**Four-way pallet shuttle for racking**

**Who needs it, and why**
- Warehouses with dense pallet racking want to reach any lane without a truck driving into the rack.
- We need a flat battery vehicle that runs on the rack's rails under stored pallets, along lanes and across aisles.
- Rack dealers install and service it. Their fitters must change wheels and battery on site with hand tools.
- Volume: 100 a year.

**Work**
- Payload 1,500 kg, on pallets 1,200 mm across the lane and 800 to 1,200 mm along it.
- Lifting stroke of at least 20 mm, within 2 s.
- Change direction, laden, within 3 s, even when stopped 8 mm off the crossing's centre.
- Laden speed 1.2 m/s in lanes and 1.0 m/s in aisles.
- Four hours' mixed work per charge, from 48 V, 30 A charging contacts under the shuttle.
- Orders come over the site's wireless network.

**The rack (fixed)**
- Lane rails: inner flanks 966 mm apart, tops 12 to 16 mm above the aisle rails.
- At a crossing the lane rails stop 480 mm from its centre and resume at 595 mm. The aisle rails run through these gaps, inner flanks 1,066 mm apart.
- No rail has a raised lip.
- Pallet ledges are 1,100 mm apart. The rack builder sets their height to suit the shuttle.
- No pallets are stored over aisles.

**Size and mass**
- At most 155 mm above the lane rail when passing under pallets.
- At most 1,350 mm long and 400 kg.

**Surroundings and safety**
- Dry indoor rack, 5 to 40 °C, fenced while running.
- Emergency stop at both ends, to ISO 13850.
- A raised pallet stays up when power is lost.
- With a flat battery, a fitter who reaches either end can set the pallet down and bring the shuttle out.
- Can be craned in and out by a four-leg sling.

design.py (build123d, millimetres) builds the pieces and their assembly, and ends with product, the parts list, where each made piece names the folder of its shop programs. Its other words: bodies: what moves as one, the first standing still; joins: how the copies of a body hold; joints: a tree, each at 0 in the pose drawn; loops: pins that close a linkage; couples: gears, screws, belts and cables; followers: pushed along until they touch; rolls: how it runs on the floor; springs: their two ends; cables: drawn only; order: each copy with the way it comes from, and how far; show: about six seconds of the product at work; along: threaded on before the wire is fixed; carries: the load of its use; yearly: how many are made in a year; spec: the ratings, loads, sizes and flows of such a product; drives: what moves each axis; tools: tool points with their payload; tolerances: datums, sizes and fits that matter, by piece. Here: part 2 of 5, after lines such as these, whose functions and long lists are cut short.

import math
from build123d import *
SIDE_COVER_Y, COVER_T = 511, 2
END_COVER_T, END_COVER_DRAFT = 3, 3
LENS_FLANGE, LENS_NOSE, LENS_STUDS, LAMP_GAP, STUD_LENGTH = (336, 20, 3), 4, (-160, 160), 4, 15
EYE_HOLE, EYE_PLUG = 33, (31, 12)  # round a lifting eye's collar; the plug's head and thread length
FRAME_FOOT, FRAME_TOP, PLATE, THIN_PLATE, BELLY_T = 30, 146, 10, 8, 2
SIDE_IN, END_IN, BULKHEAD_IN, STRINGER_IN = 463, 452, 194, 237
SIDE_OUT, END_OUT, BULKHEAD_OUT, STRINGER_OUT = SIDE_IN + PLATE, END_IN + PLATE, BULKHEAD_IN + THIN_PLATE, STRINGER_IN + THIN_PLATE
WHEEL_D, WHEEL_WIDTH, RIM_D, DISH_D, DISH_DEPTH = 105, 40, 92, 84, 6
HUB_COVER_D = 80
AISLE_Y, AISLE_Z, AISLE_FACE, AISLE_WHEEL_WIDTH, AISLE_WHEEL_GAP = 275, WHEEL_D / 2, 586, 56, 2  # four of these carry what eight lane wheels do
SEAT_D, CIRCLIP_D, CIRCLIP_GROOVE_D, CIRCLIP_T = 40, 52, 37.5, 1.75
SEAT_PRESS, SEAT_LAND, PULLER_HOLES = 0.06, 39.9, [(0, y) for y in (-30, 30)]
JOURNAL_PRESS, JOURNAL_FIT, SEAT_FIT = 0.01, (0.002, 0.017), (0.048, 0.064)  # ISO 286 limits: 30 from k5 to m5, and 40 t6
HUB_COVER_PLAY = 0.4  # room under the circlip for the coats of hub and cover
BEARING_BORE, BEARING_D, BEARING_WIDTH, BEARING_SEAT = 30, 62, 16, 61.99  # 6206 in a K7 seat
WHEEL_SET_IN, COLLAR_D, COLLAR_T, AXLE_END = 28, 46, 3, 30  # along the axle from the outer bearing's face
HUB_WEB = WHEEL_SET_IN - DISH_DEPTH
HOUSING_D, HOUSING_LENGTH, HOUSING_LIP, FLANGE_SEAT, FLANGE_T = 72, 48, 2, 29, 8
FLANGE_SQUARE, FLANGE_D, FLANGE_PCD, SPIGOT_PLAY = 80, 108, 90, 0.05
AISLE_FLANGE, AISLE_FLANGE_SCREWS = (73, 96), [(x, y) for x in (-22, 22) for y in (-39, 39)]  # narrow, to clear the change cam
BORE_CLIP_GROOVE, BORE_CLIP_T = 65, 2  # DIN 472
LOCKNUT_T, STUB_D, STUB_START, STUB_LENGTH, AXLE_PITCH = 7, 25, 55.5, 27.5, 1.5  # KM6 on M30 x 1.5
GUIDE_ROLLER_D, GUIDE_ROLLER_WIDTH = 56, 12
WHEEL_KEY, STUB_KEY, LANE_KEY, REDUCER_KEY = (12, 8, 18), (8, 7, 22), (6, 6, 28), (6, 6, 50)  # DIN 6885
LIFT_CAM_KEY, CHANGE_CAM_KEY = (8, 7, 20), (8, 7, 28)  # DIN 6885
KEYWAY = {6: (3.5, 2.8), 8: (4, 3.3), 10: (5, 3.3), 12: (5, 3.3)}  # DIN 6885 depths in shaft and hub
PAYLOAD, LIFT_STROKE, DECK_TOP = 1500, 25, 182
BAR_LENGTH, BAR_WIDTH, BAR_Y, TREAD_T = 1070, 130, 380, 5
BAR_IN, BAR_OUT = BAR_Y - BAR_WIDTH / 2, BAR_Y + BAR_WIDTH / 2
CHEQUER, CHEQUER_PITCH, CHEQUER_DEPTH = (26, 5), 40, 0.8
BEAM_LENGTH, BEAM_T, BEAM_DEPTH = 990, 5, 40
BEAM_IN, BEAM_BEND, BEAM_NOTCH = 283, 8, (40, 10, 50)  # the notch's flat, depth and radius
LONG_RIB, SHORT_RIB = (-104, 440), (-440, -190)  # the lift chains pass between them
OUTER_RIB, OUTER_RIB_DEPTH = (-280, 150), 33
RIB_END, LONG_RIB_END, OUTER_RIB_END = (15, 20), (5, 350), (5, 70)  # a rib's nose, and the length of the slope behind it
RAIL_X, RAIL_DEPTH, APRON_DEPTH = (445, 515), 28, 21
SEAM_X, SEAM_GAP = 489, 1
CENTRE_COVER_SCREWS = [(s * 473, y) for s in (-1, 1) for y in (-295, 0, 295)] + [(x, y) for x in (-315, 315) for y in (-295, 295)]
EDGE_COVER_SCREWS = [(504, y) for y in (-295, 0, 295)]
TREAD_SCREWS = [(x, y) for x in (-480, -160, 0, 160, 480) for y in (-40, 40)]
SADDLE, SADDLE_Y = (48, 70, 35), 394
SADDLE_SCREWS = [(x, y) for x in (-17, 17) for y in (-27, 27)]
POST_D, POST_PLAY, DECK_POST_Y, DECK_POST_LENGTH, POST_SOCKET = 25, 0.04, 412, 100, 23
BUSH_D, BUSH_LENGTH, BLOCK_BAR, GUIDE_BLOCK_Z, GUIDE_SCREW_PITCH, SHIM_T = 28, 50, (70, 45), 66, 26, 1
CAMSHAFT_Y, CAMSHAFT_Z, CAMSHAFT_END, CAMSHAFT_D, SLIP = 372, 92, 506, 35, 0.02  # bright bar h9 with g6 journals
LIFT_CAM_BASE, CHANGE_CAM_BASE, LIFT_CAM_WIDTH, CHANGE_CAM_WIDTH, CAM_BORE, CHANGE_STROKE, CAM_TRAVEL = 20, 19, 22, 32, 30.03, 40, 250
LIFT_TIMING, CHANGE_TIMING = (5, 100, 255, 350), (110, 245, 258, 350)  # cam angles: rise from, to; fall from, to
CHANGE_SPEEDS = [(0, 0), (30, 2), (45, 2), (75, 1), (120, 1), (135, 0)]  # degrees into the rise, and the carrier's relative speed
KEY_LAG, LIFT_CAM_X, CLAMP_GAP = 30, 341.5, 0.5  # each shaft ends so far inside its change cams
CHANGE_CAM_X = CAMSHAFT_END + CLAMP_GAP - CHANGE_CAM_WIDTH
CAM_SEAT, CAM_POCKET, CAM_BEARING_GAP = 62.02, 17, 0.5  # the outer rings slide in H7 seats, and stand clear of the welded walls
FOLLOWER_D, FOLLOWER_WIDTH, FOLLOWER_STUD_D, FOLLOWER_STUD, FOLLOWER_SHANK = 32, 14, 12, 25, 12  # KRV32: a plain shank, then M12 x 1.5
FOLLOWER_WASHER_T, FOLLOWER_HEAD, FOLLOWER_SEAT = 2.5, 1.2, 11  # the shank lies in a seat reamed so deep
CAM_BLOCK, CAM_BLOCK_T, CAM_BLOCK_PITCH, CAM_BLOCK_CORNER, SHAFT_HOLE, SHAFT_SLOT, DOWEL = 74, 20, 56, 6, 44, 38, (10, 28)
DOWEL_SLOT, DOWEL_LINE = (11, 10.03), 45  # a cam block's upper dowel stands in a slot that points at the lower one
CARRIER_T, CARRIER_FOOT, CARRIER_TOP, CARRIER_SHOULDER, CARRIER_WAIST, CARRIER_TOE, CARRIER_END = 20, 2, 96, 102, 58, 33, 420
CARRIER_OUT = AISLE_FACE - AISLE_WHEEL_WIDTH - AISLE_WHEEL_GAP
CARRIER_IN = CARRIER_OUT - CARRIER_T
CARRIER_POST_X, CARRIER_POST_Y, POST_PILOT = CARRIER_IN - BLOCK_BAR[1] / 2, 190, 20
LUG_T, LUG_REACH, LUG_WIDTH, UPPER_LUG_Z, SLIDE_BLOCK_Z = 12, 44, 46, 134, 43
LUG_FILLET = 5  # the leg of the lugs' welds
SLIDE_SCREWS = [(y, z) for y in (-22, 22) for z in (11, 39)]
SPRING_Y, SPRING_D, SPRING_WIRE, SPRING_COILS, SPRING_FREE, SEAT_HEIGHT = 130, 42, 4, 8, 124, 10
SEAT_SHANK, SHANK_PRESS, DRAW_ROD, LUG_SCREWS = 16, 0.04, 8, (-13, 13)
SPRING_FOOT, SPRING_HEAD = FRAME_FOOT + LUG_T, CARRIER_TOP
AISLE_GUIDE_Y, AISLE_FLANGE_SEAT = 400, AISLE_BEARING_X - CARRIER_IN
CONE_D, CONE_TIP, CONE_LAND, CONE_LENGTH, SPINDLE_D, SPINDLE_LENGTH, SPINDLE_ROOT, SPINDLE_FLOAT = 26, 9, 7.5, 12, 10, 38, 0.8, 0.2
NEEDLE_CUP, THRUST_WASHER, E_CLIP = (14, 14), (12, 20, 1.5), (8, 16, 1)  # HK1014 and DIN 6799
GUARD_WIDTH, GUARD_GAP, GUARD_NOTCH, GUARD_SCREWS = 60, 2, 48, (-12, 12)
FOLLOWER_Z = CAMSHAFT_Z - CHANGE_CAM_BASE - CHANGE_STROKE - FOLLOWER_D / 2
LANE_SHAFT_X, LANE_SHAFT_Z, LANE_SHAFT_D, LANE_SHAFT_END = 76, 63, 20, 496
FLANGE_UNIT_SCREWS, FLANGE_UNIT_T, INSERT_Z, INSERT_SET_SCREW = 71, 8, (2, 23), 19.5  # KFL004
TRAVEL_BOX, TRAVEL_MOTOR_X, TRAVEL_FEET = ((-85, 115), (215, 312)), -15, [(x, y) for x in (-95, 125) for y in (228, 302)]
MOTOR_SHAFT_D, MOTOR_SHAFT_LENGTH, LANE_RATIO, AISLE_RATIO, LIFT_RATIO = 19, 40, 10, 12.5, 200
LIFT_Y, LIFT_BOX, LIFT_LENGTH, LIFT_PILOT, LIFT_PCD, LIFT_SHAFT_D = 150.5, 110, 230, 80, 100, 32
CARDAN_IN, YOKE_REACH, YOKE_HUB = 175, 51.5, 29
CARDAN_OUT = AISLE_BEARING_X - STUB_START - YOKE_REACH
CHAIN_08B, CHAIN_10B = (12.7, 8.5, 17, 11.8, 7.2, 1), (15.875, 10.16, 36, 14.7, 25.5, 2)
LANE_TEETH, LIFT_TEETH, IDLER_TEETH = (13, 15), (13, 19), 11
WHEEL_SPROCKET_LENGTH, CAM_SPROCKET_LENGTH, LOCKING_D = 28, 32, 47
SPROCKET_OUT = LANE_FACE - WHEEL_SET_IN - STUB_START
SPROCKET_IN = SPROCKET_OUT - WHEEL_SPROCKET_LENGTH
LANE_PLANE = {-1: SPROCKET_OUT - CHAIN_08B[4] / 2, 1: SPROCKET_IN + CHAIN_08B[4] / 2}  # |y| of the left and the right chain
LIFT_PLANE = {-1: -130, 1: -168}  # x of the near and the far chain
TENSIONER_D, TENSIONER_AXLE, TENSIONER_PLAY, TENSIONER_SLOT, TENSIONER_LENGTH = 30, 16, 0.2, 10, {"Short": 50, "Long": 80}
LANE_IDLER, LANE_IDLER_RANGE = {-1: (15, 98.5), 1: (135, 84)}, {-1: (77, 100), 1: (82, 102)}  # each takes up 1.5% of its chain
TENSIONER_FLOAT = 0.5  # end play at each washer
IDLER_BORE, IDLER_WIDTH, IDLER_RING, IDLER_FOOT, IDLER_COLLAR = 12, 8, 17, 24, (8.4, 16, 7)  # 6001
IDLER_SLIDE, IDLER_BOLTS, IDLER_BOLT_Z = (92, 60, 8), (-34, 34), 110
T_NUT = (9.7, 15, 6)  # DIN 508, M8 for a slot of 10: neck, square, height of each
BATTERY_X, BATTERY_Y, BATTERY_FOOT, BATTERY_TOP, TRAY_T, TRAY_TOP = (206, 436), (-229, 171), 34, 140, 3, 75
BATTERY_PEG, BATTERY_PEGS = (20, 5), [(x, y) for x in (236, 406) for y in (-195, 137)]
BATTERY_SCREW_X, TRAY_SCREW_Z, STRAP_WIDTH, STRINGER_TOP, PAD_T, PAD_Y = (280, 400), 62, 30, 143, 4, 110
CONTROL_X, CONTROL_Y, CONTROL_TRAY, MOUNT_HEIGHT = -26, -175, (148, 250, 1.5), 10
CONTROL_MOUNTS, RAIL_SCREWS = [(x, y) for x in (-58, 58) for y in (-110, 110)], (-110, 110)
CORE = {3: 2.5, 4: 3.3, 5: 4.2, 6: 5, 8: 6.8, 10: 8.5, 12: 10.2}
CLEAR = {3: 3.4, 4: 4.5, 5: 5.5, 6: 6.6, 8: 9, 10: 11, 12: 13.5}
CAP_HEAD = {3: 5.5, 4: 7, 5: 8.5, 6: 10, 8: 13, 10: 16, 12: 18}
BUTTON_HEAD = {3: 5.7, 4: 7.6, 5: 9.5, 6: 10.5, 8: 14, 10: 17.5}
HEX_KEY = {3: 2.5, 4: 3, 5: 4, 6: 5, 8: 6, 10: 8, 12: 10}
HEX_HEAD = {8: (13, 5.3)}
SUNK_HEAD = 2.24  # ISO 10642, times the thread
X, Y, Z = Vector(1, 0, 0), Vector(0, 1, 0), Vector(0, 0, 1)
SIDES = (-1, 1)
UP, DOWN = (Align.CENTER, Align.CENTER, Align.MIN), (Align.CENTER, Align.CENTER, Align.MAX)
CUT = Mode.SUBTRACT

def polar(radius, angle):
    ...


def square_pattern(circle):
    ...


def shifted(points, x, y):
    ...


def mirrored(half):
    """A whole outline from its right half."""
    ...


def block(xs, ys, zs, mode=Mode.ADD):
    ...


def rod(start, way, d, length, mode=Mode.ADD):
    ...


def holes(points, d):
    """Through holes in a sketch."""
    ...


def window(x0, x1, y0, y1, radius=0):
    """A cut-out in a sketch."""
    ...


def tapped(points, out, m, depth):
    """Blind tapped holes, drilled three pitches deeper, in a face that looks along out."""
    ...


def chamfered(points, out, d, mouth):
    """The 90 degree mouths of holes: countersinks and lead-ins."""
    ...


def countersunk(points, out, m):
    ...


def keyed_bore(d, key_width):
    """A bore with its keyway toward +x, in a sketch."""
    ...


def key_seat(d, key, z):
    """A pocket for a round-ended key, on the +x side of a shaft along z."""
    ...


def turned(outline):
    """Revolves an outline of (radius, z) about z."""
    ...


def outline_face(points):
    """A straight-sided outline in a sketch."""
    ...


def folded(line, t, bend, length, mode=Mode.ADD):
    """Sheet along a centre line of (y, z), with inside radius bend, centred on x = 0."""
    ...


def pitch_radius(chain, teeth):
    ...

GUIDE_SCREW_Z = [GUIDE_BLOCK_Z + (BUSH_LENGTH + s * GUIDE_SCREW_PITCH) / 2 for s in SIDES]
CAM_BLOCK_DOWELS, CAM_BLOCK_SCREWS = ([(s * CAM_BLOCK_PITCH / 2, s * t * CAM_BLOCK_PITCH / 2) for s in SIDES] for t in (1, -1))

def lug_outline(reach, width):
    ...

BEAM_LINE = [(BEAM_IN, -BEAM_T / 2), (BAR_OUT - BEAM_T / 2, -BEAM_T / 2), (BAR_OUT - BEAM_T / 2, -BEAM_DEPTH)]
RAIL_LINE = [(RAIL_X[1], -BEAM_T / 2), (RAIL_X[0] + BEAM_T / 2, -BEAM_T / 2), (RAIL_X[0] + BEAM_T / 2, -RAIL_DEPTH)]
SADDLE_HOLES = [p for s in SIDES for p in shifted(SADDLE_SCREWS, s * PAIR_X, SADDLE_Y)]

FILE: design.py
def make_deck_beam():
    with BuildPart() as beam:
        folded(BEAM_LINE, BEAM_T, BEAM_BEND, BEAM_LENGTH)
        with BuildSketch(Plane.XZ.offset(-BAR_OUT)):  # over the long lane chain's idler; it stays below the rim
            with Locations((0, BEAM_NOTCH[1] - BEAM_DEPTH - BEAM_NOTCH[2])):
                SlotCenterToCenter(BEAM_NOTCH[0], 2 * BEAM_NOTCH[2])
        extrude(amount=BEAM_T, mode=CUT)
        for points, d in ((SADDLE_HOLES, CLEAR[6]), (shifted(TREAD_SCREWS, 0, BAR_Y), 5), ([p for p in CENTRE_COVER_SCREWS if p[1] > 0], 4)):
            for x, y in points:
                rod((x, y, 0), -Z, d, BEAM_T, CUT)
    return beam.part


def make_deck_rail():
    """Ties the beams together. Its x runs across the shuttle and its y outward."""
    with BuildPart() as rail:
        folded(RAIL_LINE, BEAM_T, BEAM_BEND, 2 * BAR_IN)
        for s in SIDES:
            block((s * BEAM_IN, s * BAR_IN), (RAIL_X[0], BEAM_LENGTH / 2), (-RAIL_DEPTH, 0), CUT)
        for y, x in EDGE_COVER_SCREWS + [p for p in CENTRE_COVER_SCREWS if p[0] > 0 and p[1] == 0]:
            rod((x, y, 0), -Z, 4, BEAM_T, CUT)
    return rail.part


def rib(span, left=RIB_END, right=RIB_END, depth=BEAM_DEPTH - BEAM_T, t=BEAM_T):
    with BuildPart() as web:
        with BuildSketch():
            outline_face([(span[0], 0), (span[0], -left[0]), (span[0] + left[1], -depth), (span[1] - right[1], -depth), (span[1], -right[0]), (span[1], 0)])
        extrude(amount=t)
    return web.part


def make_long_rib():
    """It fades out toward the lift chains, so that its weld does not end at a hard point in the beam's span."""
    return rib(LONG_RIB, left=LONG_RIB_END)


def make_short_rib():
    return rib(SHORT_RIB)


OUTER_RIB_Y = BAR_OUT - BEAM_T - BEAM_BEND - THIN_PLATE / 2


def make_outer_rib():
    """Carries the beam over the gap between the inner ribs and over the notch in its leg.
    It stands outside the cam sprocket's chain, and fades out before the short lane chain's idler."""
    return rib(OUTER_RIB, right=OUTER_RIB_END, depth=OUTER_RIB_DEPTH, t=THIN_PLATE)


def make_deck_apron():
    """Carries the deck rail's web on under a beam, so that no finger reaches into the body under the raised deck."""
    inner, outer = BEAM_IN + 1, BAR_OUT - BEAM_T - 1
    with BuildPart() as apron:
        with BuildSketch():
            outline_face([(inner, 0), (inner, -APRON_DEPTH), (outer, -APRON_DEPTH), (outer, -BEAM_BEND), (outer - BEAM_BEND, 0)])
        extrude(amount=BEAM_T)
    return apron.part


TREAD_HOLES = {5: TREAD_SCREWS, 6: shifted(SADDLE_HOLES, 0, -BAR_Y)}
CHEQUERS = [((i * CHEQUER_PITCH, j * CHEQUER_PITCH), 45 if (i + j) % 2 else -45) for j in (-1, 0, 1) for i in range(-12, 13)
            if all(math.dist((i * CHEQUER_PITCH, j * CHEQUER_PITCH), p) > 22 for points in TREAD_HOLES.values() for p in points)]


def make_tread_plate():
    with BuildPart() as tread:
        with BuildSketch():
            RectangleRounded(BAR_LENGTH, BAR_WIDTH, 6)
            for m, points in TREAD_HOLES.items():
                holes(points, CLEAR[m])
        extrude(amount=TREAD_T)
        for m, points in TREAD_HOLES.items():
            countersunk([(x, y, TREAD_T) for x, y in points], Z, m)
        with BuildSketch(Plane.XY.offset(TREAD_T)):
            with Locations(*[Location(point, angle) for point, angle in CHEQUERS]):
                SlotOverall(*CHEQUER)
        extrude(amount=-CHEQUER_DEPTH, mode=CUT)
    return tread.part


def make_centre_cover():
    with BuildPart() as cover:
        with BuildSketch():
            RectangleRounded(2 * SEAM_X - SEAM_GAP, 2 * BAR_IN - 2 * SEAM_GAP, 3)
            holes(CENTRE_COVER_SCREWS, CLEAR[4])
        extrude(amount=COVER_T)
    return cover.part


def make_edge_cover():
    inner, outer = SEAM_X + SEAM_GAP / 2, BAR_LENGTH / 2
    with BuildPart() as cover:
        with BuildSketch():
            with Locations(((inner + outer) / 2, 0)):
                RectangleRounded(outer - inner, 2 * BAR_IN - 2 * SEAM_GAP, 3)
            holes(EDGE_COVER_SCREWS, CLEAR[4])
        extrude(amount=COVER_T)
    return cover.part


SADDLE_FOOT = DECK_TOP - BEAM_T - SADDLE[2]
LIFT_FOLLOWER_Z = CAMSHAFT_Z + LIFT_CAM_BASE + LIFT_STROKE + FOLLOWER_D / 2


def make_saddle():
    """Holds a deck post and a cam follower under the beam."""
    post = (0, DECK_POST_Y - SADDLE_Y)
    with BuildPart() as saddle:
        Box(*SADDLE, align=UP)
        rod((*post, 0), Z, POST_D, POST_SOCKET, CUT)
        chamfered([(*post, 0)], -Z, POST_D, POST_D + 1)
        rod((*post, 0), Z, CLEAR[10], SADDLE[2], CUT)
        countersunk([(*post, SADDLE[2])], Z, 10)
        tapped([(x, y, SADDLE[2]) for x, y in SADDLE_SCREWS], Z, 6, 12)
        rod((-SADDLE[0] / 2, CAMSHAFT_Y - SADDLE_Y, LIFT_FOLLOWER_Z - SADDLE_FOOT), X, FOLLOWER_STUD_D, SADDLE[0], CUT)  # M12 x 1.5, with a reamed seat at each end
    return saddle.part


POST_R = (POST_D - POST_PLAY) / 2
CARRIER_POST_LENGTH = UPPER_LUG_Z + LUG_T - FRAME_FOOT
DECK_POST = [(0, 0), (POST_R - 1, 0), (POST_R, 1), (POST_R, DECK_POST_LENGTH - 1), (POST_R - 1, DECK_POST_LENGTH), (0, DECK_POST_LENGTH)]
CARRIER_POST = [(0, 0.5), (POST_PILOT / 2 - 1, 0.5), ((POST_PILOT - POST_PLAY) / 2, 1.5), ((POST_PILOT - POST_PLAY) / 2, LUG_T), (POST_R - 0.5, LUG_T),
                (POST_R, LUG_T + 0.5), (POST_R, CARRIER_POST_LENGTH - 1), (POST_R - 1, CARRIER_POST_LENGTH), (0, CARRIER_POST_LENGTH)]


def make_deck_post():
    with BuildPart() as post:
        turned(DECK_POST)
        tapped([(0, 0, 0)], -Z, 10, 20)
        tapped([(0, 0, DECK_POST_LENGTH)], Z, 10, 20)
    return post.part


def bush_bore():
    rod((0, 0, 0), Z, BUSH_D, BUSH_LENGTH, CUT)
    chamfered([(0, 0, BUSH_LENGTH)], Z, BUSH_D, BUSH_D + 1)


GUIDE_BACK = SIDE_IN - SHIM_T - DECK_POST_Y


def make_guide_shim():
    """Changed for a thinner or thicker one until the deck's four posts run free."""
    with BuildPart() as shim:
        with BuildSketch():
            with Locations((0, GUIDE_BLOCK_Z + BUSH_LENGTH / 2)):
                RectangleRounded(BLOCK_BAR[1], BUSH_LENGTH, 2)
            holes([(0, z) for z in GUIDE_SCREW_Z], CLEAR[10])
        extrude(amount=SHIM_T)
    return shim.part


def make_guide_block():
    with BuildPart() as guide:
        block((GUIDE_BACK - BLOCK_BAR[0], GUIDE_BACK), (-BLOCK_BAR[1] / 2, BLOCK_BAR[1] / 2), (0, BUSH_LENGTH))
        bush_bore()
        tapped([(GUIDE_BACK, 0, z - GUIDE_BLOCK_Z) for z in GUIDE_SCREW_Z], X, 10, 21)
    return guide.part


# ======== Wheels and axle units; z runs outward from the outer bearing's face

def hub_cup(back):
    """A hub's outline from its bore, round the housing, to the back of its rim."""
    return [(SEAT_D / 2, COLLAR_T + 1), (SEAT_D / 2 + 1, COLLAR_T), (HOUSING_D / 2 + 2, COLLAR_T), (HOUSING_D / 2 + 2, back), (RIM_D / 2, back)]


HUB_BACK, AISLE_HUB_BACK = WHEEL_SET_IN - WHEEL_WIDTH, HUB_WEB - AISLE_WHEEL_WIDTH
HUB = [*hub_cup(HUB_BACK), (RIM_D / 2, WHEEL_SET_IN), (DISH_D / 2, WHEEL_SET_IN), (DISH_D / 2 - 1.5, HUB_WEB), (SEAT_D / 2, HUB_WEB)]
AISLE_HUB = [*hub_cup(AISLE_HUB_BACK), (RIM_D / 2, HUB_WEB), (SEAT_D / 2, HUB_WEB)]
SEAT_R, LAND_R, JOURNAL_R, AXLE_THREAD_R = (SEAT_D + SEAT_PRESS) / 2, SEAT_LAND / 2, (BEARING_BORE + JOURNAL_PRESS) / 2, BEARING_BORE / 2
CIRCLIP_Z = HUB_WEB + COVER_T + HUB_COVER_PLAY
CIRCLIP_GROOVE = (CIRCLIP_Z, CIRCLIP_Z + CIRCLIP_T + 0.15)
AXLE_HEAD = [(JOURNAL_R, 0), (COLLAR_D / 2, 0), (COLLAR_D / 2, COLLAR_T), (SEAT_R, COLLAR_T), (SEAT_R, HUB_WEB - 1), (LAND_R, HUB_WEB), (LAND_R, AXLE_END - 1),
             (LAND_R - 1, AXLE_END), (0, AXLE_END)]
STUB_END, IDLER_END = -STUB_START - STUB_LENGTH, -HOUSING_LENGTH - LOCKNUT_T - 2
AXLE_THREAD_END = 1.5 - HOUSING_LENGTH
JOURNAL_LEAD = [(AXLE_THREAD_R, AXLE_THREAD_END), (JOURNAL_R, AXLE_THREAD_END + 0.5)]
DRIVE_AXLE = [(0, STUB_END), (STUB_D / 2 - 1, STUB_END), (STUB_D / 2, STUB_END + 1), (STUB_D / 2, -STUB_START), (AXLE_THREAD_R - 1, -STUB_START),
              (AXLE_THREAD_R, 1 - STUB_START), *JOURNAL_LEAD, *AXLE_HEAD]
IDLER_AXLE = [(0, IDLER_END), (AXLE_THREAD_R - 1, IDLER_END), (AXLE_THREAD_R, IDLER_END + 1), *JOURNAL_LEAD, *AXLE_HEAD]
WHEEL_KEY_Z, STUB_KEY_Z = HUB_WEB - WHEEL_KEY[2] / 2, -STUB_START - STUB_LENGTH / 2
WHEEL_KEY_RUN_OUT = AXLE_END - HUB_WEB + WHEEL_KEY[0] / 2 + 2  # the wheel key's seat runs out of the axle's end
WHEEL_KEY_SEAT = ((*WHEEL_KEY[:2], WHEEL_KEY[2] + WHEEL_KEY_RUN_OUT), WHEEL_KEY_Z + WHEEL_KEY_RUN_OUT / 2)
SPIGOT_R, SEAL_R = (HOUSING_D - SPIGOT_PLAY) / 2, 27
HOUSING = [(SEAL_R, 0), (BEARING_SEAT / 2, 0), (BEARING_SEAT / 2, 1 - HOUSING_LENGTH), (BEARING_SEAT / 2 + 1, -HOUSING_LENGTH), (SPIGOT_R - 1, -HOUSING_LENGTH),
           (SPIGOT_R, 1 - HOUSING_LENGTH), (SPIGOT_R, -FLANGE_SEAT), (FLANGE_D / 2, -FLANGE_SEAT), (FLANGE_D / 2, FLANGE_T - FLANGE_SEAT),
           (HOUSING_D / 2, FLANGE_T - FLANGE_SEAT), (HOUSING_D / 2, HOUSING_LIP - 0.5), (HOUSING_D / 2 - 0.5, HOUSING_LIP), (SEAL_R, HOUSING_LIP)]
AISLE_HOUSING_END = -AISLE_FLANGE_SEAT - FLANGE_T
AISLE_HOUSING = [(SEAL_R, 0), (BEARING_SEAT / 2, 0), (BEARING_SEAT / 2, -HOUSING_LENGTH), (BEARING_D / 2 + 1, -HOUSING_LENGTH - 2), (BEARING_D / 2 + 1, AISLE_HOUSING_END),
                 (FLANGE_D / 2, AISLE_HOUSING_END), (FLANGE_D / 2, -AISLE_FLANGE_SEAT), (SPIGOT_R, -AISLE_FLANGE_SEAT), (SPIGOT_R, HOUSING_LIP - 1),
                 (SPIGOT_R - 1, HOUSING_LIP), (SEAL_R, HOUSING_LIP)]
BORE_GROOVE_WIDTH = BORE_CLIP_T + 0.15
BORE_GROOVES = (-BEARING_WIDTH - BORE_GROOVE_WIDTH, BEARING_WIDTH - HOUSING_LENGTH)


def hub(outline):
    """Pressed onto its axle; two M8 holes under the hub cover take a puller."""
    with BuildPart() as body:
        turned(outline)
        block((0, SEAT_D / 2 + KEYWAY[WHEEL_KEY[0]][1]), (-WHEEL_KEY[0] / 2, WHEEL_KEY[0] / 2), (COLLAR_T, HUB_WEB), CUT)
        for x, y in PULLER_HOLES:
            rod((x, y, COLLAR_T), Z, 8, HUB_WEB - COLLAR_T, CUT)
    return body.part


def make_wheel_hub():
    return hub(HUB)


def make_aisle_hub():
    """It reaches back over its housing, so that the tread stands on the outer bearing."""
    return hub(AISLE_HUB)


def make_hub_cover():
    """Lies in the hub's dish under the circlip, and shuts the keyway."""
    return sleeve(SEAT_D + 0.4, HUB_COVER_D, COVER_T)


def tyre(back, face):
    """Polyurethane of 95 Shore A, moulded onto the hub."""
    with BuildPart() as tread:
        turned([(RIM_D / 2, back), (WHEEL_D / 2 - 2, back), (WHEEL_D / 2, back + 2), (WHEEL_D / 2, face - 2), (WHEEL_D / 2 - 2, face), (RIM_D / 2, face)])
    return tread.part


def make_tyre():
    return tyre(HUB_BACK, WHEEL_SET_IN)


def make_aisle_tyre():
    return tyre(AISLE_HUB_BACK, HUB_WEB)


def wheel_seat():
    with BuildSketch(Plane.XY.offset(CIRCLIP_GROOVE[0])) as groove:
        Circle(COLLAR_D / 2)
        Circle(CIRCLIP_GROOVE_D / 2, mode=CUT)
    extrude(groove.sketch, amount=CIRCLIP_GROOVE[1] - CIRCLIP_GROOVE[0], mode=CUT)
    tapped([(0, 0, AXLE_END)], Z, 10, 20)  # to draw the hub on without loading the bearings


def make_drive_axle():
    with BuildPart() as axle:
        turned(DRIVE_AXLE)
        wheel_seat()
        key_seat(SEAT_D, *WHEEL_KEY_SEAT)
        key_seat(STUB_D, STUB_KEY, STUB_KEY_Z)
        tapped([(0, 0, STUB_END)], -Z, 10, 20)
    return axle.part


def make_idler_axle():
    with BuildPart() as axle:
        turned(IDLER_AXLE)
        wheel_seat()
    return axle.part


def axle_housing(outline, flange, screws, z):
    with BuildPart() as housing:
        turned(outline)
        for groove in BORE_GROOVES:
            rod((0, 0, groove), Z, BORE_CLIP_GROOVE, BORE_GROOVE_WIDTH, CUT)
        Box(*flange, 3 * HOUSING_LENGTH, mode=Mode.INTERSECT)
        for x, y in screws:
            rod((x, y, z), Z, CLEAR[8], FLANGE_T, CUT)
    return housing.part


def make_axle_housing():
    return axle_housing(HOUSING, (FLANGE_SQUARE, FLANGE_SQUARE), square_pattern(FLANGE_PCD), -FLANGE_SEAT)


def make_aisle_housing():
    """It goes through the carrier plate from inside."""
    return axle_housing(AISLE_HOUSING, AISLE_FLANGE, AISLE_FLANGE_SCREWS, AISLE_HOUSING_END)


SPACER_BORE, SPACER_D, CAM_SPACER_D = BEARING_BORE + 0.3, 38, 36
AXLE_SPACER_LENGTH = HOUSING_LENGTH - 2 * BEARING_WIDTH
CAMSHAFT_SHOULDER, OUTER_BEARING_FACE = BULKHEAD_OUT + CAM_BEARING_GAP, END_IN - CAM_BEARING_GAP
CAM_SPACERS = {"Inner": (CAMSHAFT_SHOULDER + BEARING_WIDTH, LIFT_CAM_X), "Middle": (LIFT_CAM_X + LIFT_CAM_WIDTH, OUTER_BEARING_FACE - BEARING_WIDTH),
               "Outer": (OUTER_BEARING_FACE, CHANGE_CAM_X)}  # from and to, along the camshaft


def sleeve(bore, d, length):
    with BuildPart() as tube:
        Cylinder(d / 2, length, align=UP)
        Cylinder(bore / 2, length, align=UP, mode=CUT)
    return tube.part


def make_axle_spacer():
    return sleeve(SPACER_BORE, SPACER_D, AXLE_SPACER_LENGTH)


def cam_spacer(start, end):
    return sleeve(SPACER_BORE, CAM_SPACER_D, end - start)


def make_inner_cam_spacer():
    return cam_spacer(*CAM_SPACERS["Inner"])


def make_middle_cam_spacer():
    return cam_spacer(*CAM_SPACERS["Middle"])


def make_outer_cam_spacer():
    return cam_spacer(*CAM_SPACERS["Outer"])


# ======== Shafts, cams and carriers

LANE_SPROCKET_Y, LANE_OUTPUT_Y = (SPROCKET_IN + SPROCKET_OUT) / 2, sum(TRAVEL_BOX[1]) / 2
LANE_SHAFT_KEYS = {LANE_KEY: [s * LANE_SPROCKET_Y for s in SIDES], REDUCER_KEY: [LANE_OUTPUT_Y]}
CAMSHAFT_KEYS = {LIFT_CAM_KEY: [s * (LIFT_CAM_X + LIFT_CAM_WIDTH / 2) for s in SIDES], CHANGE_CAM_KEY: [s * (CHANGE_CAM_X + CHANGE_CAM_WIDTH / 2) for s in SIDES]}
LANE_SHAFT_R, CAM_JOURNAL_R = (LANE_SHAFT_D - SLIP) / 2, (BEARING_BORE - SLIP) / 2
LANE_SHAFT = [(LANE_SHAFT_R - 1, LANE_SHAFT_END), (LANE_SHAFT_R, LANE_SHAFT_END - 3)]
CAMSHAFT = [(CAM_JOURNAL_R - 1, CAMSHAFT_END), (CAM_JOURNAL_R, CAMSHAFT_END - 1), (CAM_JOURNAL_R, CAMSHAFT_SHOULDER), (CAMSHAFT_D / 2 - 0.5, CAMSHAFT_SHOULDER),
            (CAMSHAFT_D / 2, CAMSHAFT_SHOULDER - 0.5)]


def double_ended(end):
    """A shaft's outline from that of one end."""
    half = [(0, end[0][1]), *end]
    return half + [(r, -z) for r, z in reversed(half)]


def make_lane_shaft():
    """A slip fit all along, with a lead-in at each end."""
    with BuildPart() as shaft:
        turned(double_ended(LANE_SHAFT))
        for key, centres in LANE_SHAFT_KEYS.items():
            for z in centres:
                key_seat(LANE_SHAFT_D, key, z)
    return shaft.part

def make_camshaft():
    """Bearings, spacers and cams slip onto each journal, and its end screw clamps them against the shoulder."""
    with BuildPart() as shaft:
        turned(double_ended(CAMSHAFT))
        for key, centres in CAMSHAFT_KEYS.items():
            for z in centres:
                key_seat(BEARING_BORE, key, z)
        for s in SIDES:
            tapped([(0, 0, s * CAMSHAFT_END)], s * Z, 10, 20)
    return shaft.part


def harmonic(share):
    """The height and the slope of a flank whose rise and span are 1."""
    return (1 - math.cos(math.pi * share)) / 2, math.pi * math.sin(math.pi * share) / 2


def graded(share):
    """Likewise for the wheel change: quick while the wheels are in the air, and 14.6 mm a radian over the last 13 mm, where they carry."""
    def run(angle):
        height = speed = 0
        for (a, u), (b, v) in zip(CHANGE_SPEEDS, CHANGE_SPEEDS[1:]):
            if angle > a:
                speed = u + (v - u) * (min(angle, b) - a) / (b - a)
                height += (min(angle, b) - a) * (u + speed) / 2
        return height, speed

    span = CHANGE_SPEEDS[-1][0]
    (height, speed), (whole, _) = run(share * span), run(span)
    return height / whole, speed * span / whole


def cam(base, stroke, timing, rise_law, rise_arcs, follower_d, follower_angle, width, key):
    """A disc cam with round dwells, drawn in arcs a follower's radius inside the follower's path."""
    def flank(start, end, low, rise, law, share):
        turn, span, (height, slope) = follower_angle + KEY_LAG - start - share * (end - start), math.radians(end - start), law(share)
        radius = base + follower_d / 2 + low + rise * height
        lean = math.degrees(math.atan(rise * slope / span / radius))
        return Vector(polar(radius, turn)) - Vector(polar(follower_d / 2, turn + lean))

    a, b, c, d = timing
    with BuildPart() as disc:
        with BuildSketch():
            with BuildLine():
                for *phase, arcs in ((a, b, 0, stroke, rise_law, rise_arcs), (b, c, stroke, 0, harmonic, 1), (c, d, stroke, -stroke, harmonic, 6), (d, a + 360, 0, 0, harmonic, 1)):
                    for k in range(arcs):
                        ThreePointArc(*[flank(*phase, (k + part) / arcs) for part in (0, 0.5, 1)])
            make_face()
            keyed_bore(CAM_BORE, key[0])
        extrude(amount=width, dir=Z)
    return disc.part


def make_lift_cam():
    return cam(LIFT_CAM_BASE, LIFT_STROKE, LIFT_TIMING, harmonic, 8, FOLLOWER_D, 90, LIFT_CAM_WIDTH, LIFT_CAM_KEY)


def make_change_cam():
    return cam(CHANGE_CAM_BASE, CHANGE_STROKE, CHANGE_TIMING, graded, 18, FOLLOWER_D, 270, CHANGE_CAM_WIDTH, CHANGE_CAM_KEY)


CAM_BLOCK_SINK = 7
LOWER_DOWEL, UPPER_DOWEL = CAM_BLOCK_DOWELS


def make_cam_block():
    """The bearing floats between its lip and the wall, and the lips locate the shaft to 0.5. Two screws hold it on, and two dowels carry the cam's load:
    the lower in a reamed hole, the upper between the flanks of a slot, which takes up the scatter of their distance."""
    with BuildPart() as housing:
        with BuildSketch():
            RectangleRounded(CAM_BLOCK, CAM_BLOCK, CAM_BLOCK_CORNER)
            Circle(SEAL_R, mode=CUT)
            holes([LOWER_DOWEL], DOWEL[0])
            with Locations(UPPER_DOWEL):
                SlotOverall(*DOWEL_SLOT, rotation=DOWEL_LINE, mode=CUT)
            holes(CAM_BLOCK_SCREWS, CLEAR[6])
        extrude(amount=CAM_BLOCK_T)
        rod((0, 0, 0), Z, CAM_SEAT, CAM_POCKET, CUT)
        chamfered([(0, 0, 0)], -Z, CAM_SEAT, BEARING_D + 1)
        for x, y in CAM_BLOCK_SCREWS:
            rod((x, y, CAM_BLOCK_T), -Z, CAP_HEAD[6] + 1, CAM_BLOCK_SINK, CUT)
    return housing.part


SLIDE_HOLES = [p for s in SIDES for p in shifted(SLIDE_SCREWS, s * CARRIER_POST_Y, SLIDE_BLOCK_Z)]


TOE_HEIGHT = CARRIER_TOE - CARRIER_FOOT


def make_carrier_plate():
    """A guide cone hangs from each toe: beside the rail's flank in the aisle, and 10.5 over its top when raised."""
    shoulder = AISLE_FLANGE[0] / 2 + 5
    with BuildPart() as plate:
        with BuildSketch() as outline:
            outline_face(mirrored([(CARRIER_END, CARRIER_FOOT), (CARRIER_END, CARRIER_TOE), (CAMSHAFT_Y - 25, CARRIER_TOE), (AISLE_Y + shoulder, CARRIER_SHOULDER),
                                   (AISLE_Y - shoulder, CARRIER_SHOULDER), (CARRIER_POST_Y, CARRIER_TOP), (SPRING_Y - 35, CARRIER_TOP), (SPRING_Y - 70, CARRIER_WAIST)]))
            fillet(outline.vertices(), 8)
            holes([(s * AISLE_Y, AISLE_Z) for s in SIDES], HOUSING_D)
            holes([p for s in SIDES for p in shifted(AISLE_FLANGE_SCREWS, s * AISLE_Y, AISLE_Z)], 8)
            holes(SLIDE_HOLES, CLEAR[8])
            holes([(s * CAMSHAFT_Y, FOLLOWER_Z) for s in SIDES], FOLLOWER_STUD_D)  # M12 x 1.5 behind a reamed seat
        extrude(amount=CARRIER_T)
        for s in SIDES:
            rod((s * AISLE_GUIDE_Y, CARRIER_FOOT, CARRIER_T / 2), Y, NEEDLE_CUP[0], TOE_HEIGHT, CUT)
        tapped([(s * SPRING_Y + y, CARRIER_TOP, CARRIER_T / 2) for s in SIDES for y in LUG_SCREWS], Y, 6, 12)
        tapped([(s * AISLE_Y + y, CARRIER_SHOULDER, CARRIER_T / 2) for s in SIDES for y in GUARD_SCREWS], Y, 4, 8)
        chamfered([(s * AISLE_Y, AISLE_Z, 0) for s in SIDES], -Z, HOUSING_D, HOUSING_D + 1)
    return plate.part


GUIDE_CONE = [(0, -CONE_LAND - CONE_LENGTH), (CONE_TIP / 2, -CONE_LAND - CONE_LENGTH), (CONE_D / 2, -CONE_LAND), (CONE_D / 2, -0.5), (CONE_D / 2 - 0.5, 0),
              (SPINDLE_D / 2, 0), (SPINDLE_D / 2, SPINDLE_LENGTH - 0.5), (SPINDLE_D / 2 - 0.5, SPINDLE_LENGTH), (0, SPINDLE_LENGTH)]
E_CLIP_Z, E_CLIP_GROOVE = TOE_HEIGHT + 2 * THRUST_WASHER[2] + SPINDLE_FLOAT, E_CLIP[2] + 0.05


def make_guide_cone():
    """Its land rolls on the aisle rail's flank. On the way down its cone draws in a shuttle that has stopped up to 10 off the crossing's middle."""
    with BuildPart() as cone:
        turned(GUIDE_CONE)
        fillet(cone.edges().filter_by_position(Axis.Z, 0, 0).filter_by(GeomType.CIRCLE).sort_by(SortBy.RADIUS)[0], SPINDLE_ROOT)
        with BuildSketch(Plane.XY.offset(E_CLIP_Z)):
            Circle(SPINDLE_D)
            Circle(E_CLIP[0] / 2, mode=CUT)
        extrude(amount=E_CLIP_GROOVE, mode=CUT)
    return cone.part


CARRIER_MID, GUARD_TOP = CARRIER_IN + CARRIER_T / 2, CARRIER_SHOULDER + COVER_T
GUARD_LINE = [(CARRIER_OUT - 2, GUARD_TOP - COVER_T / 2), (END_OUT + GUARD_GAP + COVER_T / 2, GUARD_TOP - COVER_T / 2), (END_OUT + GUARD_GAP + COVER_T / 2, AISLE_Z)]


def make_cardan_guard():
    """Rides on the carrier and shuts the end wall's slot above the yoke. Its x runs across the shuttle and its y outward."""
    with BuildPart() as guard:
        folded(GUARD_LINE, COVER_T, COVER_T, GUARD_WIDTH)
        rod((0, END_OUT + GUARD_GAP, AISLE_Z), Y, GUARD_NOTCH, COVER_T, CUT)
        for x in GUARD_SCREWS:
            rod((x, CARRIER_MID, GUARD_TOP), -Z, CLEAR[4], COVER_T, CUT)
        rod((0, CARDAN_OUT + YOKE_REACH - YOKE_HUB / 2, GUARD_TOP), -Z, CLEAR[8], COVER_T, CUT)  # for the key of the yoke's set screw
    return guard.part


LUG_HOLES = [(CARRIER_T / 2, y) for y in LUG_SCREWS]


def make_spring_lug():
    """Screwed onto the carrier's top edge once the spring stands on its lower seat. x = 0 is the carrier's outer face."""
    with BuildPart() as lug:
        with BuildSketch():
            lug_outline(CARRIER_T + LUG_REACH, LUG_WIDTH)
            holes([(CARRIER_OUT - CARRIER_POST_X, 0)], SEAT_SHANK)
            holes(LUG_HOLES, CLEAR[6])
        extrude(amount=LUG_T)
        countersunk([(x, y, LUG_T) for x, y in LUG_HOLES], Z, 6)
    return lug.part


def make_slide_block():
    """Its two chamfers clear the lugs' welds at the ends of the stroke."""
    with BuildPart() as slide:
        Box(BLOCK_BAR[1], BLOCK_BAR[0], BUSH_LENGTH, align=UP)
        chamfer(edges().filter_by(Axis.Y).group_by(Axis.X)[0], LUG_FILLET)
        bush_bore()
        tapped([(BLOCK_BAR[1] / 2, y, z) for y, z in SLIDE_SCREWS], X, 8, 17)
    return slide.part


def make_carrier_post():
    with BuildPart() as post:
        turned(CARRIER_POST)
        tapped([(0, 0, CARRIER_POST[0][1])], -Z, 10, 20)
    return post.part


def make_return_spring():
    return sleeve(SPRING_D - 2 * SPRING_WIRE, SPRING_D, SPRING_HEAD - SPRING_FOOT)  # the room that its coils take


SEAT_SPIGOT, SEAT_SHANK_R, SEAT_BORE = SPRING_D / 2 - SPRING_WIRE - 0.5, (SEAT_SHANK + SHANK_PRESS) / 2, CLEAR[DRAW_ROD]
SPRING_SEAT = [(SEAT_BORE / 2, 1 - LUG_T), (SEAT_SHANK / 2 - 0.5, 1 - LUG_T), (SEAT_SHANK_R, 2 - LUG_T), (SEAT_SHANK_R, 0), (SEAT_SPIGOT, 0), (SEAT_SPIGOT, SEAT_HEIGHT - 2),
               (SEAT_SPIGOT - 2, SEAT_HEIGHT), (SEAT_BORE / 2, SEAT_HEIGHT)]


def make_spring_seat():
    """Pressed into its lug. A threaded rod through both seats draws the spring down while the upper lug is screwed on, or taken off."""
    with BuildPart() as seat:
        turned(SPRING_SEAT)
    return seat.part


IDLER_STANDOFF = {s: SIDE_IN - LANE_PLANE[s] - IDLER_WIDTH / 2 - (IDLER_SLIDE[2] if s < 0 else 0) for s in SIDES}
IDLER_SLOT = [IDLER_BOLT_Z - z for z in reversed(LANE_IDLER_RANGE[-1])]


def idler_post_outline(length):
    bore, seat, shoulder, end = CLEAR[8] / 2 - 0.25, (IDLER_BORE - SLIP) / 2, IDLER_RING / 2 - 0.5, length + IDLER_WIDTH - 0.2
    return [(bore, 0), (IDLER_FOOT / 2, 0), (IDLER_FOOT / 2, length - 2), (shoulder, length - 2), (shoulder, length), (seat, length), (seat, end - 0.5), (seat - 0.5, end), (bore, end)]


def idler_post(length):
    """One bolt and a collar clamp the idler's inner ring against the shoulder, and the foot against what it stands on."""
    with BuildPart() as post:
        turned(idler_post_outline(length))
    return post.part


def make_short_idler_post():
    return idler_post(IDLER_STANDOFF[-1])


def make_long_idler_post():
    return idler_post(IDLER_STANDOFF[1])


def make_idler_slide():
    """Carries the long lane chain's idler at its origin; it is pushed down until the chain is taut, and clamped by two bolts."""
    width, height, t = IDLER_SLIDE
    with BuildPart() as plate:
        with BuildSketch():
            with Locations((0, -IDLER_FOOT / 2 - 2)):
                RectangleRounded(width, height, 8, align=(Align.CENTER, Align.MIN))
            with Locations(*[(x, sum(IDLER_SLOT) / 2) for x in IDLER_BOLTS]):
                SlotCenterToCenter(IDLER_SLOT[1] - IDLER_SLOT[0], CLEAR[8], rotation=90, mode=CUT)
            holes([(0, 0)], 8)
        extrude(amount=t)
    return plate.part


def tensioner(length):
    """A roller on a lift chain's slack run. It turns on a steel spacer, which is slid along its slot until the chain is taut, and clamped by its bolt."""
    return sleeve(TENSIONER_AXLE + TENSIONER_PLAY, TENSIONER_D, length - 2 * TENSIONER_FLOAT)


def make_short_tensioner():
    return tensioner(TENSIONER_LENGTH["Short"])


def make_long_tensioner():
    return tensioner(TENSIONER_LENGTH["Long"])


# ======== Trays

BATTERY_MID, BATTERY_LENGTH = sum(BATTERY_X) / 2, BATTERY_X[1] - BATTERY_X[0]
TRAY_LINE = [(s * (STRINGER_IN - TRAY_T / 2), z) for s, z in ((-1, TRAY_TOP), (-1, BATTERY_FOOT - TRAY_T / 2), (1, BATTERY_FOOT - TRAY_T / 2), (1, TRAY_TOP))]
CONTROL_LINE = [(s * (CONTROL_TRAY[0] - CONTROL_TRAY[2]) / 2, z) for s, z in ((-1, 16), (-1, CONTROL_TRAY[2] / 2), (1, CONTROL_TRAY[2] / 2), (1, 16))]


def make_battery_tray():
    with BuildPart() as tray:
        folded(TRAY_LINE, TRAY_T, TRAY_T + 1, BATTERY_LENGTH)
        for x in BATTERY_SCREW_X:
            rod((x - BATTERY_MID, -STRINGER_IN, TRAY_SCREW_Z), Y, CLEAR[6], 2 * STRINGER_IN, CUT)
        for x, y in BATTERY_PEGS:
            rod((x - BATTERY_MID, y, BATTERY_FOOT), -Z, BATTERY_PEG[0] + 1, TRAY_T, CUT)
    return tray.part


def make_battery_strap():
    with BuildPart() as strap:
        with BuildSketch():
            RectangleRounded(STRAP_WIDTH, 2 * STRINGER_OUT + 8, 4)
            holes([(0, s * (STRINGER_IN + THIN_PLATE / 2)) for s in SIDES], CLEAR[4])
        extrude(amount=TRAY_T)
    return strap.part


def make_control_tray():
    """Its x runs across the shuttle."""
    with BuildPart() as tray:
        folded(CONTROL_LINE, CONTROL_TRAY[2], CONTROL_TRAY[2], CONTROL_TRAY[1])
        for y, x in CONTROL_MOUNTS:
            rod((x, y, 0), Z, CLEAR[4], CONTROL_TRAY[2], CUT)
        for x in RAIL_SCREWS:
            rod((x, 0, 0), Z, CLEAR[4], CONTROL_TRAY[2], CUT)
    return tray.part


# ======== Bought parts, drawn simply to their sizes

def hex_socket(z, across, depth):
    with BuildSketch(Plane.XY.offset(z)) as socket:
        RegularPolygon(across / 2, 6, major_radius=False)
    extrude(socket.sketch, amount=-depth, mode=CUT)


def make_bolt(d, length):
    across, height = HEX_HEAD[d]
    with BuildPart() as bolt:
        turned([(0, -length), (0.4 * d, -length), (d / 2, 0.1 * d - length), (d / 2, 0), (0, 0)])
        with BuildSketch():
            RegularPolygon(across / 2, 6, major_radius=False)
        extrude(amount=height)
    return bolt.part


def make_screw(standard, d, length):
    if standard == "ISO4017":
        return make_bolt(d, length)
    r, sunk = d / 2, SUNK_HEAD * d / 2
    head, top, key = {
        "ISO4762": ([(r, 0), (CAP_HEAD[d] / 2, 0), (CAP_HEAD[d] / 2, d)], d, HEX_KEY[d]),
        "ISO7380": ([(r, 0), *[(BUTTON_HEAD.get(d, 0) / 2 * u, d * h) for u, h in ((1, 0), (1, 0.08), (0.85, 0.3), (0.45, 0.55))]], 0.55 * d, 0.6 * d),
        "ISO10642": ([(r, r - sunk), (sunk, 0)], 0, 0.6 * d),
        "ISO4026": ([(r, 0)], 0, r)}[standard]
    with BuildPart() as screw:
        turned([(0, -length), (r - 0.1 * d, -length), (r, 0.1 * d - length), *head, (0, top)])
        hex_socket(top, key, 0.4 * d)
    return screw.part


def make_nut(d, across, height):
    with BuildPart() as nut:
        with BuildSketch():
            RegularPolygon(across / 2, 6, major_radius=False)
            Circle(d / 2, mode=CUT)
        extrude(amount=height)
    return nut.part


def make_washer(bore, d, t):
    return sleeve(bore, d, t)


def make_bush():
    return sleeve(POST_D, BUSH_D + 0.04, BUSH_LENGTH)  # wrapped, and pressed in


def make_needle_cup():
    return sleeve(SPINDLE_D + 0.04, NEEDLE_CUP[0] + 0.04, NEEDLE_CUP[1])  # drawn, and pressed in


def make_e_clip():
    """It opens toward -x."""
    groove, d, t = E_CLIP
    with BuildPart() as clip:
        with BuildSketch():
            Circle(d / 2)
            Circle(groove / 2, mode=CUT)
            window(-d, 0, -0.43 * groove, 0.43 * groove)
        extrude(amount=t)
    return clip.part


def make_eye_plug():
    """Keeps a lifting eye's thread clean, and lies flush in the end cover."""
    head, length = EYE_PLUG
    with BuildPart() as plug:
        turned([(0, -length), (5, -length), (6, 1 - length), (6, 0), (head / 2, 0), (head / 2, END_COVER_T - 0.5), (head / 2 - 0.5, END_COVER_T), (0, END_COVER_T)])
        hex_socket(END_COVER_T, 6, 6)
    return plug.part


def make_dowel():
    d, length = DOWEL
    r = (d + 0.015) / 2  # m6
    with BuildPart() as dowel:
        turned([(0, 0), (r - 0.5, 0), (r, 1.5), (r, length - 0.5), (r - 0.5, length), (0, length)])
        rod((0, 0, length), -Z, CORE[6], 12, CUT)  # M6, to pull it
    return dowel.part


def make_stud():
    with BuildPart() as stud:
        Cylinder(1.5, STUD_LENGTH, align=UP)
    return stud.part


def make_standoff(m, across, length):
    with BuildPart() as standoff:
        with BuildSketch():
            RegularPolygon(across / 2, 6, major_radius=False)
        extrude(amount=length)
        rod((0, 0, 0), -Z, m, m + 3)
        rod((0, 0, length), -Z, m, 2 * m + 2, CUT)
    return standoff.part


def make_t_nut():
    """z = 0 is the face that it bears on; its neck points to -z and lies along x."""
    neck, square, height = T_NUT
    with BuildPart() as nut:
        Box(square, square, height, align=UP)
        Box(square, neck, height, align=DOWN)
        Cylinder(4, 2 * height, mode=CUT)
    return nut.part


def make_key(key):
    with BuildPart() as feather:
        with BuildSketch():
            SlotOverall(key[2], key[0])
        extrude(amount=key[1])
    return feather.part


def make_wheel_key():
    """Form AB, with its square end toward +x."""
    width, height, length = WHEEL_KEY
    with BuildPart() as feather:
        add(make_key(WHEEL_KEY))
        block((0, length / 2), (-width / 2, width / 2), (0, height))
    return feather.part


def make_inner_ring():
    return sleeve(BEARING_BORE, 40, BEARING_WIDTH)


def make_outer_ring():
    seal, race = 20.1, 26
    with BuildPart() as ring:
        turned([(seal, 0.5), (race, 0.5), (race, 0), (BEARING_D / 2, 0), (BEARING_D / 2, BEARING_WIDTH), (race, BEARING_WIDTH),
                (race, BEARING_WIDTH - 0.5), (seal, BEARING_WIDTH - 0.5)])
    return ring.part


def circlip(bore, d, t, gap):
    with BuildPart() as clip:
        with BuildSketch():
            Circle(d / 2)
            Circle(bore / 2, mode=CUT)
            window(-d, 0, -gap / 2, gap / 2)
            holes([(-(d + bore) / 4 + 1.2, s * (gap / 2 + 3.5)) for s in SIDES], 2.5)
        extrude(amount=t)
    return clip.part


def make_wheel_circlip():
    return circlip(CIRCLIP_GROOVE_D, CIRCLIP_D, CIRCLIP_T, 8)


def make_bore_circlip():
    return circlip(53.5, BORE_CLIP_GROOVE, BORE_CLIP_T, 14)


def make_locknut():
    with BuildPart() as nut:
        turned([(AXLE_THREAD_R, 0), (22.5, 0), (22.5, LOCKNUT_T - 2), (19, LOCKNUT_T), (AXLE_THREAD_R, LOCKNUT_T)])
        with PolarLocations(22.5, 4):
            Box(4, 5, LOCKNUT_T, align=UP, mode=CUT)
    return nut.part


def make_follower_stud(d, length, width):
    """z = 0 is the face that bears on the work; the thread points to -z."""
    race, flange = 0.65 * d, 0.8 * d
    with BuildPart() as stud:
        turned([(0, -length), (d / 2, -length), (d / 2, 0), (flange, 0), (flange, 1.5), (race, 1.5), (race, width - 0.3), (flange, width - 0.3),
                (flange, width + FOLLOWER_HEAD), (0, width + FOLLOWER_HEAD)])
        hex_socket(width + FOLLOWER_HEAD, d / 2, 4)
    return stud.part


def roller(d, start, width, bore, recess):
    end = start + width
    with BuildPart() as ring:
        turned([(recess, start), (d / 2, start), (d / 2, end), (recess, end), (recess, end - 1), (bore, end - 1), (bore, start + 1), (recess, start + 1)])
    return ring.part


def make_follower_roller(stud, d, width):
    return roller(d, 0.6, width, 0.65 * stud + 0.04, 0.8 * stud + 0.1)


def make_guide_stud():
    with BuildPart() as stud:
        turned([(0, -11), (4, -11), (4, 0), (9, 0), (9, 2.9), (7, 2.9), (7, GUIDE_ROLLER_WIDTH + 1.1), (9, GUIDE_ROLLER_WIDTH + 1.1),
                (9, GUIDE_ROLLER_WIDTH + 2), (0, GUIDE_ROLLER_WIDTH + 2)])
        hex_socket(GUIDE_ROLLER_WIDTH + 2, 6, 5)
    return stud.part


def make_guide_roller():
    return roller(GUIDE_ROLLER_D, 2, GUIDE_ROLLER_WIDTH, 7.04, 9.1)


def teeth_row(chain, teeth, z, width):
    """A row of teeth with a gap toward +x."""
    radius, seat = pitch_radius(chain, teeth), chain[1] / 2 + 0.02
    with BuildSketch(Plane.XY.offset(z)) as row:
        Circle(radius + 0.4 * chain[1])
        with PolarLocations(radius, teeth):
            Circle(seat, mode=CUT)
            Polygon(polar(seat, -120), (seat, -1.65 * seat), (seat, 1.65 * seat), polar(seat, 120), align=None, mode=CUT)
    extrude(row.sketch, amount=width)


def sprocket(chain, teeth, length, hub, bore, key, rows, set_screw=None):
    width = chain[4] if chain[5] == 1 else 9
    with BuildPart() as wheel:
        Cylinder(hub / 2, length, align=UP)
        for z in rows:
            teeth_row(chain, teeth, z, width)
        rod((0, 0, 0), Z, bore, length, CUT)
        if key:
            block((0, bore / 2 + KEYWAY[key][1]), (-key / 2, key / 2), (0, length), CUT)
        if set_screw:
            rod((0, 0, set_screw), -X, 6, hub, CUT)
    return wheel.part


LANE_HUB, CAM_HUB = 37, 75
LIFT_PINION_LENGTH = (CHAIN_10B[4] + LIFT_PLANE[-1] - LIFT_PLANE[1]) / 2


def make_wheel_sprocket():
    return sprocket(CHAIN_08B, LANE_TEETH[1], WHEEL_SPROCKET_LENGTH, 45, STUB_D, STUB_KEY[0], [0])


def make_double_sprocket():
    return sprocket(CHAIN_08B, LANE_TEETH[0], WHEEL_SPROCKET_LENGTH, LANE_HUB, LANE_SHAFT_D, LANE_KEY[0], [0, WHEEL_SPROCKET_LENGTH - CHAIN_08B[4]], WHEEL_SPROCKET_LENGTH / 2)


def make_lift_pinion():
    return sprocket(CHAIN_10B, LIFT_TEETH[0], LIFT_PINION_LENGTH, 48, LIFT_SHAFT_D, 10, [0, CHAIN_10B[4] - 9])


def make_cam_sprocket():
    return sprocket(CHAIN_10B, LIFT_TEETH[1], CAM_SPROCKET_LENGTH, CAM_HUB, LOCKING_D, None, [0, CHAIN_10B[4] - 9])


def make_locking_assembly():
    """Eight screws draw its cones together, and clamp a cam sprocket at any angle. The two camshafts are timed to each other by it
    when they are fitted, and again whenever a lift chain is tensioned."""
    neck, flange = CAM_SPROCKET_LENGTH + 13, CAM_SPROCKET_LENGTH + 22
    with BuildPart() as unit:
        turned([(CAMSHAFT_D / 2, 0), (LOCKING_D / 2, 0), (LOCKING_D / 2, CAM_SPROCKET_LENGTH), (28, CAM_SPROCKET_LENGTH), (28, CAM_SPROCKET_LENGTH + 4),
                (37, CAM_SPROCKET_LENGTH + 4), (37, neck - 1), (25, neck - 1), (25, neck), (37, neck), (37, flange), (CAMSHAFT_D / 2, flange)])
        for k in range(8):
            rod((*polar(30, 45 * k), flange), Z, CAP_HEAD[6], 6)
    return unit.part


def make_idler_sprocket():
    """With its bearing's outer ring and seals."""
    with BuildPart() as wheel:
        Cylinder(16, IDLER_WIDTH, align=UP)
        teeth_row(CHAIN_08B, IDLER_TEETH, (IDLER_WIDTH - CHAIN_08B[4]) / 2, CHAIN_08B[4])
        rod((0, 0, 0), Z, IDLER_RING + 0.2, IDLER_WIDTH, CUT)
        for z, way in ((0, Z), (IDLER_WIDTH, -Z)):
            rod((0, 0, z), way, 24, 0.5, CUT)
    return wheel.part


def make_idler_ring():
    return sleeve(IDLER_BORE, IDLER_RING, IDLER_WIDTH)


def tangent(a, ra, b, rb):
    """A chain's straight run from one wheel to the next, anticlockwise: its ends and its outward angle. A wheel outside the loop has a negative radius."""
    a, b = Vector(a), Vector(b)
    angle = math.degrees(math.atan2(b.Y - a.Y, b.X - a.X) - math.acos((ra - rb) / (b - a).length))
    return a + Vector(polar(ra, angle)), b + Vector(polar(rb, angle)), angle


def seated_pins(chain, wheel, side, start, end):
    """The pins that lie in a sprocket's teeth, between the runs with these outward angles."""
    centre, teeth, phase = wheel
    first, span = start + 90 - 90 * side, side * (end - start) % 360
    gaps = [phase + side * 360 * k / teeth for k in range(-3 * teeth, 3 * teeth)]
    return [Vector(centre) + Vector(polar(pitch_radius(chain, teeth), g)) for g in gaps if -180 / teeth <= side * (g - first) < span + 180 / teeth]


def make_chain(chain, first, tensioner_at, side, second, idler=None):
    """Link plates and rollers, anticlockwise from the first sprocket over the tensioner, inside the loop (1) or outside (-1), to the second.
    A sprocket is its centre, its teeth and the angle of its first tooth gap; idler gives the last two for a tensioner that has teeth."""
    pitch, roller_d, width, height, over_teeth, rows = chain
    a, b = ((centre, pitch_radius(chain, teeth)) for centre, teeth, _ in (first, second))
    middle = (Vector(tensioner_at), side * (pitch_radius(chain, idler[0]) if idler else (TENSIONER_D + height + 0.4) / 2))
    leaving, arriving, back = (tangent(*p, *q)[2] for p, q in ((a, middle), (middle, b), (b, a)))
    wrapped = [seated_pins(chain, first, 1, back, leaving), seated_pins(chain, second, 1, arriving, back)]
    if idler:
        wrapped.insert(1, seated_pins(chain, (tensioner_at, *idler), side, leaving, arriving))
    runs = [Edge.make_line(p[-1], q[0]) for p, q in zip(wrapped, wrapped[1:] + wrapped)]
    if not idler:
        (start, onto, _), (off, end, _) = tangent(wrapped[0][-1], 0, *middle), tangent(*middle, wrapped[1][0], 0)
        crown = middle[0] + ((onto + off) / 2 - middle[0]).normalized() * abs(middle[1])
        runs[0] = Wire([Edge.make_line(start, onto), Edge.make_three_point_arc(onto, crown, off), Edge.make_line(off, end)])
    pins = []
    for arc, run in zip(wrapped, runs):
        links, link = round(run.length / pitch), pitch / run.length
        pins += arc + [run @ (link + (1 - 2 * link) * k / (links - 2)) for k in range(links - 1)]
    plate = (width - over_teeth) / 2 - 1.5
    with BuildPart() as loop:
        with BuildSketch(*[Plane.XY.offset(z) for z in (over_teeth / 2 + 0.3, -over_teeth / 2 - 0.3 - plate)]):
            for grow, mode in ((0.36 * height, Mode.ADD), (-0.36 * height, CUT)):
                edge = [p + ((q - o).normalized().cross(Z)) * grow for o, p, q in zip(pins[-1:] + pins, pins, pins[1:] + pins)]
                Polygon(*edge, align=None, mode=mode)
            with Locations(*pins):
                Circle(height / 2)
        extrude(amount=plate)
        with Locations(*pins):
            Cylinder(roller_d / 2, over_teeth + 1)
    return loop.part


def make_flange_unit():
    with BuildPart() as unit:
        with BuildSketch():
            with BuildLine():
                CenterArc((0, 0), 27.5, 0, 360)
                for s in SIDES:
                    CenterArc((s * FLANGE_UNIT_SCREWS / 2, 0), 9.5, 0, 360)
            make_hull()
            holes([(s * FLANGE_UNIT_SCREWS / 2, 0) for s in SIDES], 10)
        extrude(amount=FLANGE_UNIT_T)
        Cylinder(26, 16, align=UP)
        Cylinder(14.6, 16, align=UP, mode=CUT)
    return unit.part


def make_flange_insert():
    with BuildPart() as insert:
        add(Pos(0, 0, INSERT_Z[0]) * sleeve(LANE_SHAFT_D, 29, INSERT_Z[1] - INSERT_Z[0]))
        rod((0, 0, INSERT_SET_SCREW), X, 5, 20, CUT)
    return insert.part


def make_stator(size):
    """A servo motor with its brake and encoder; z = 0 is its flange."""
    square, length, pilot, circle, screw, flange = size
    with BuildPart() as motor:
        with BuildSketch():
            RectangleRounded(square, square, 6)
            holes(square_pattern(circle), CLEAR[screw])
        extrude(amount=-flange)
        with BuildSketch() as case:
            Rectangle(square, square)
            chamfer(case.vertices(), 0.3 * square)
        extrude(amount=40 - length)
        rod((0, 0, 0), -Z, square - 12, length)
        rod((0, 0, 0), Z, pilot, 3)
        block((0, square / 2 + 28), (-0.27 * square, 0.07 * square), (20 - length, 60 - length))  # power and encoder sockets
        rod((0, 0, 3), -Z, MOTOR_SHAFT_D + 0.1, length - 20, CUT)
        rod((0, 0, -25), -Z, square / 2 + 1, length - 110, CUT)
    return motor.part


def make_rotor(size):
    with BuildPart() as rotor:
        rod((0, 0, MOTOR_SHAFT_LENGTH), -Z, MOTOR_SHAFT_D, MOTOR_SHAFT_LENGTH + size[1] - 24)
        rod((0, 0, -25.5), -Z, size[0] / 2, size[1] - 111)
        block((0, MOTOR_SHAFT_D / 2 + 2.5), (-3, 3), (8, MOTOR_SHAFT_LENGTH - 3))  # key
    return rotor.part


INPUT_D, MESH_GAP = 30, 0.2
LANE_GEAR = (2 * (CAMSHAFT_Z - LANE_SHAFT_Z - MESH_GAP) - STUB_D, 30)
LIFT_INSIDE = LIFT_LENGTH - LIFT_BOX / 2 - INPUT_D / 2 - MESH_GAP
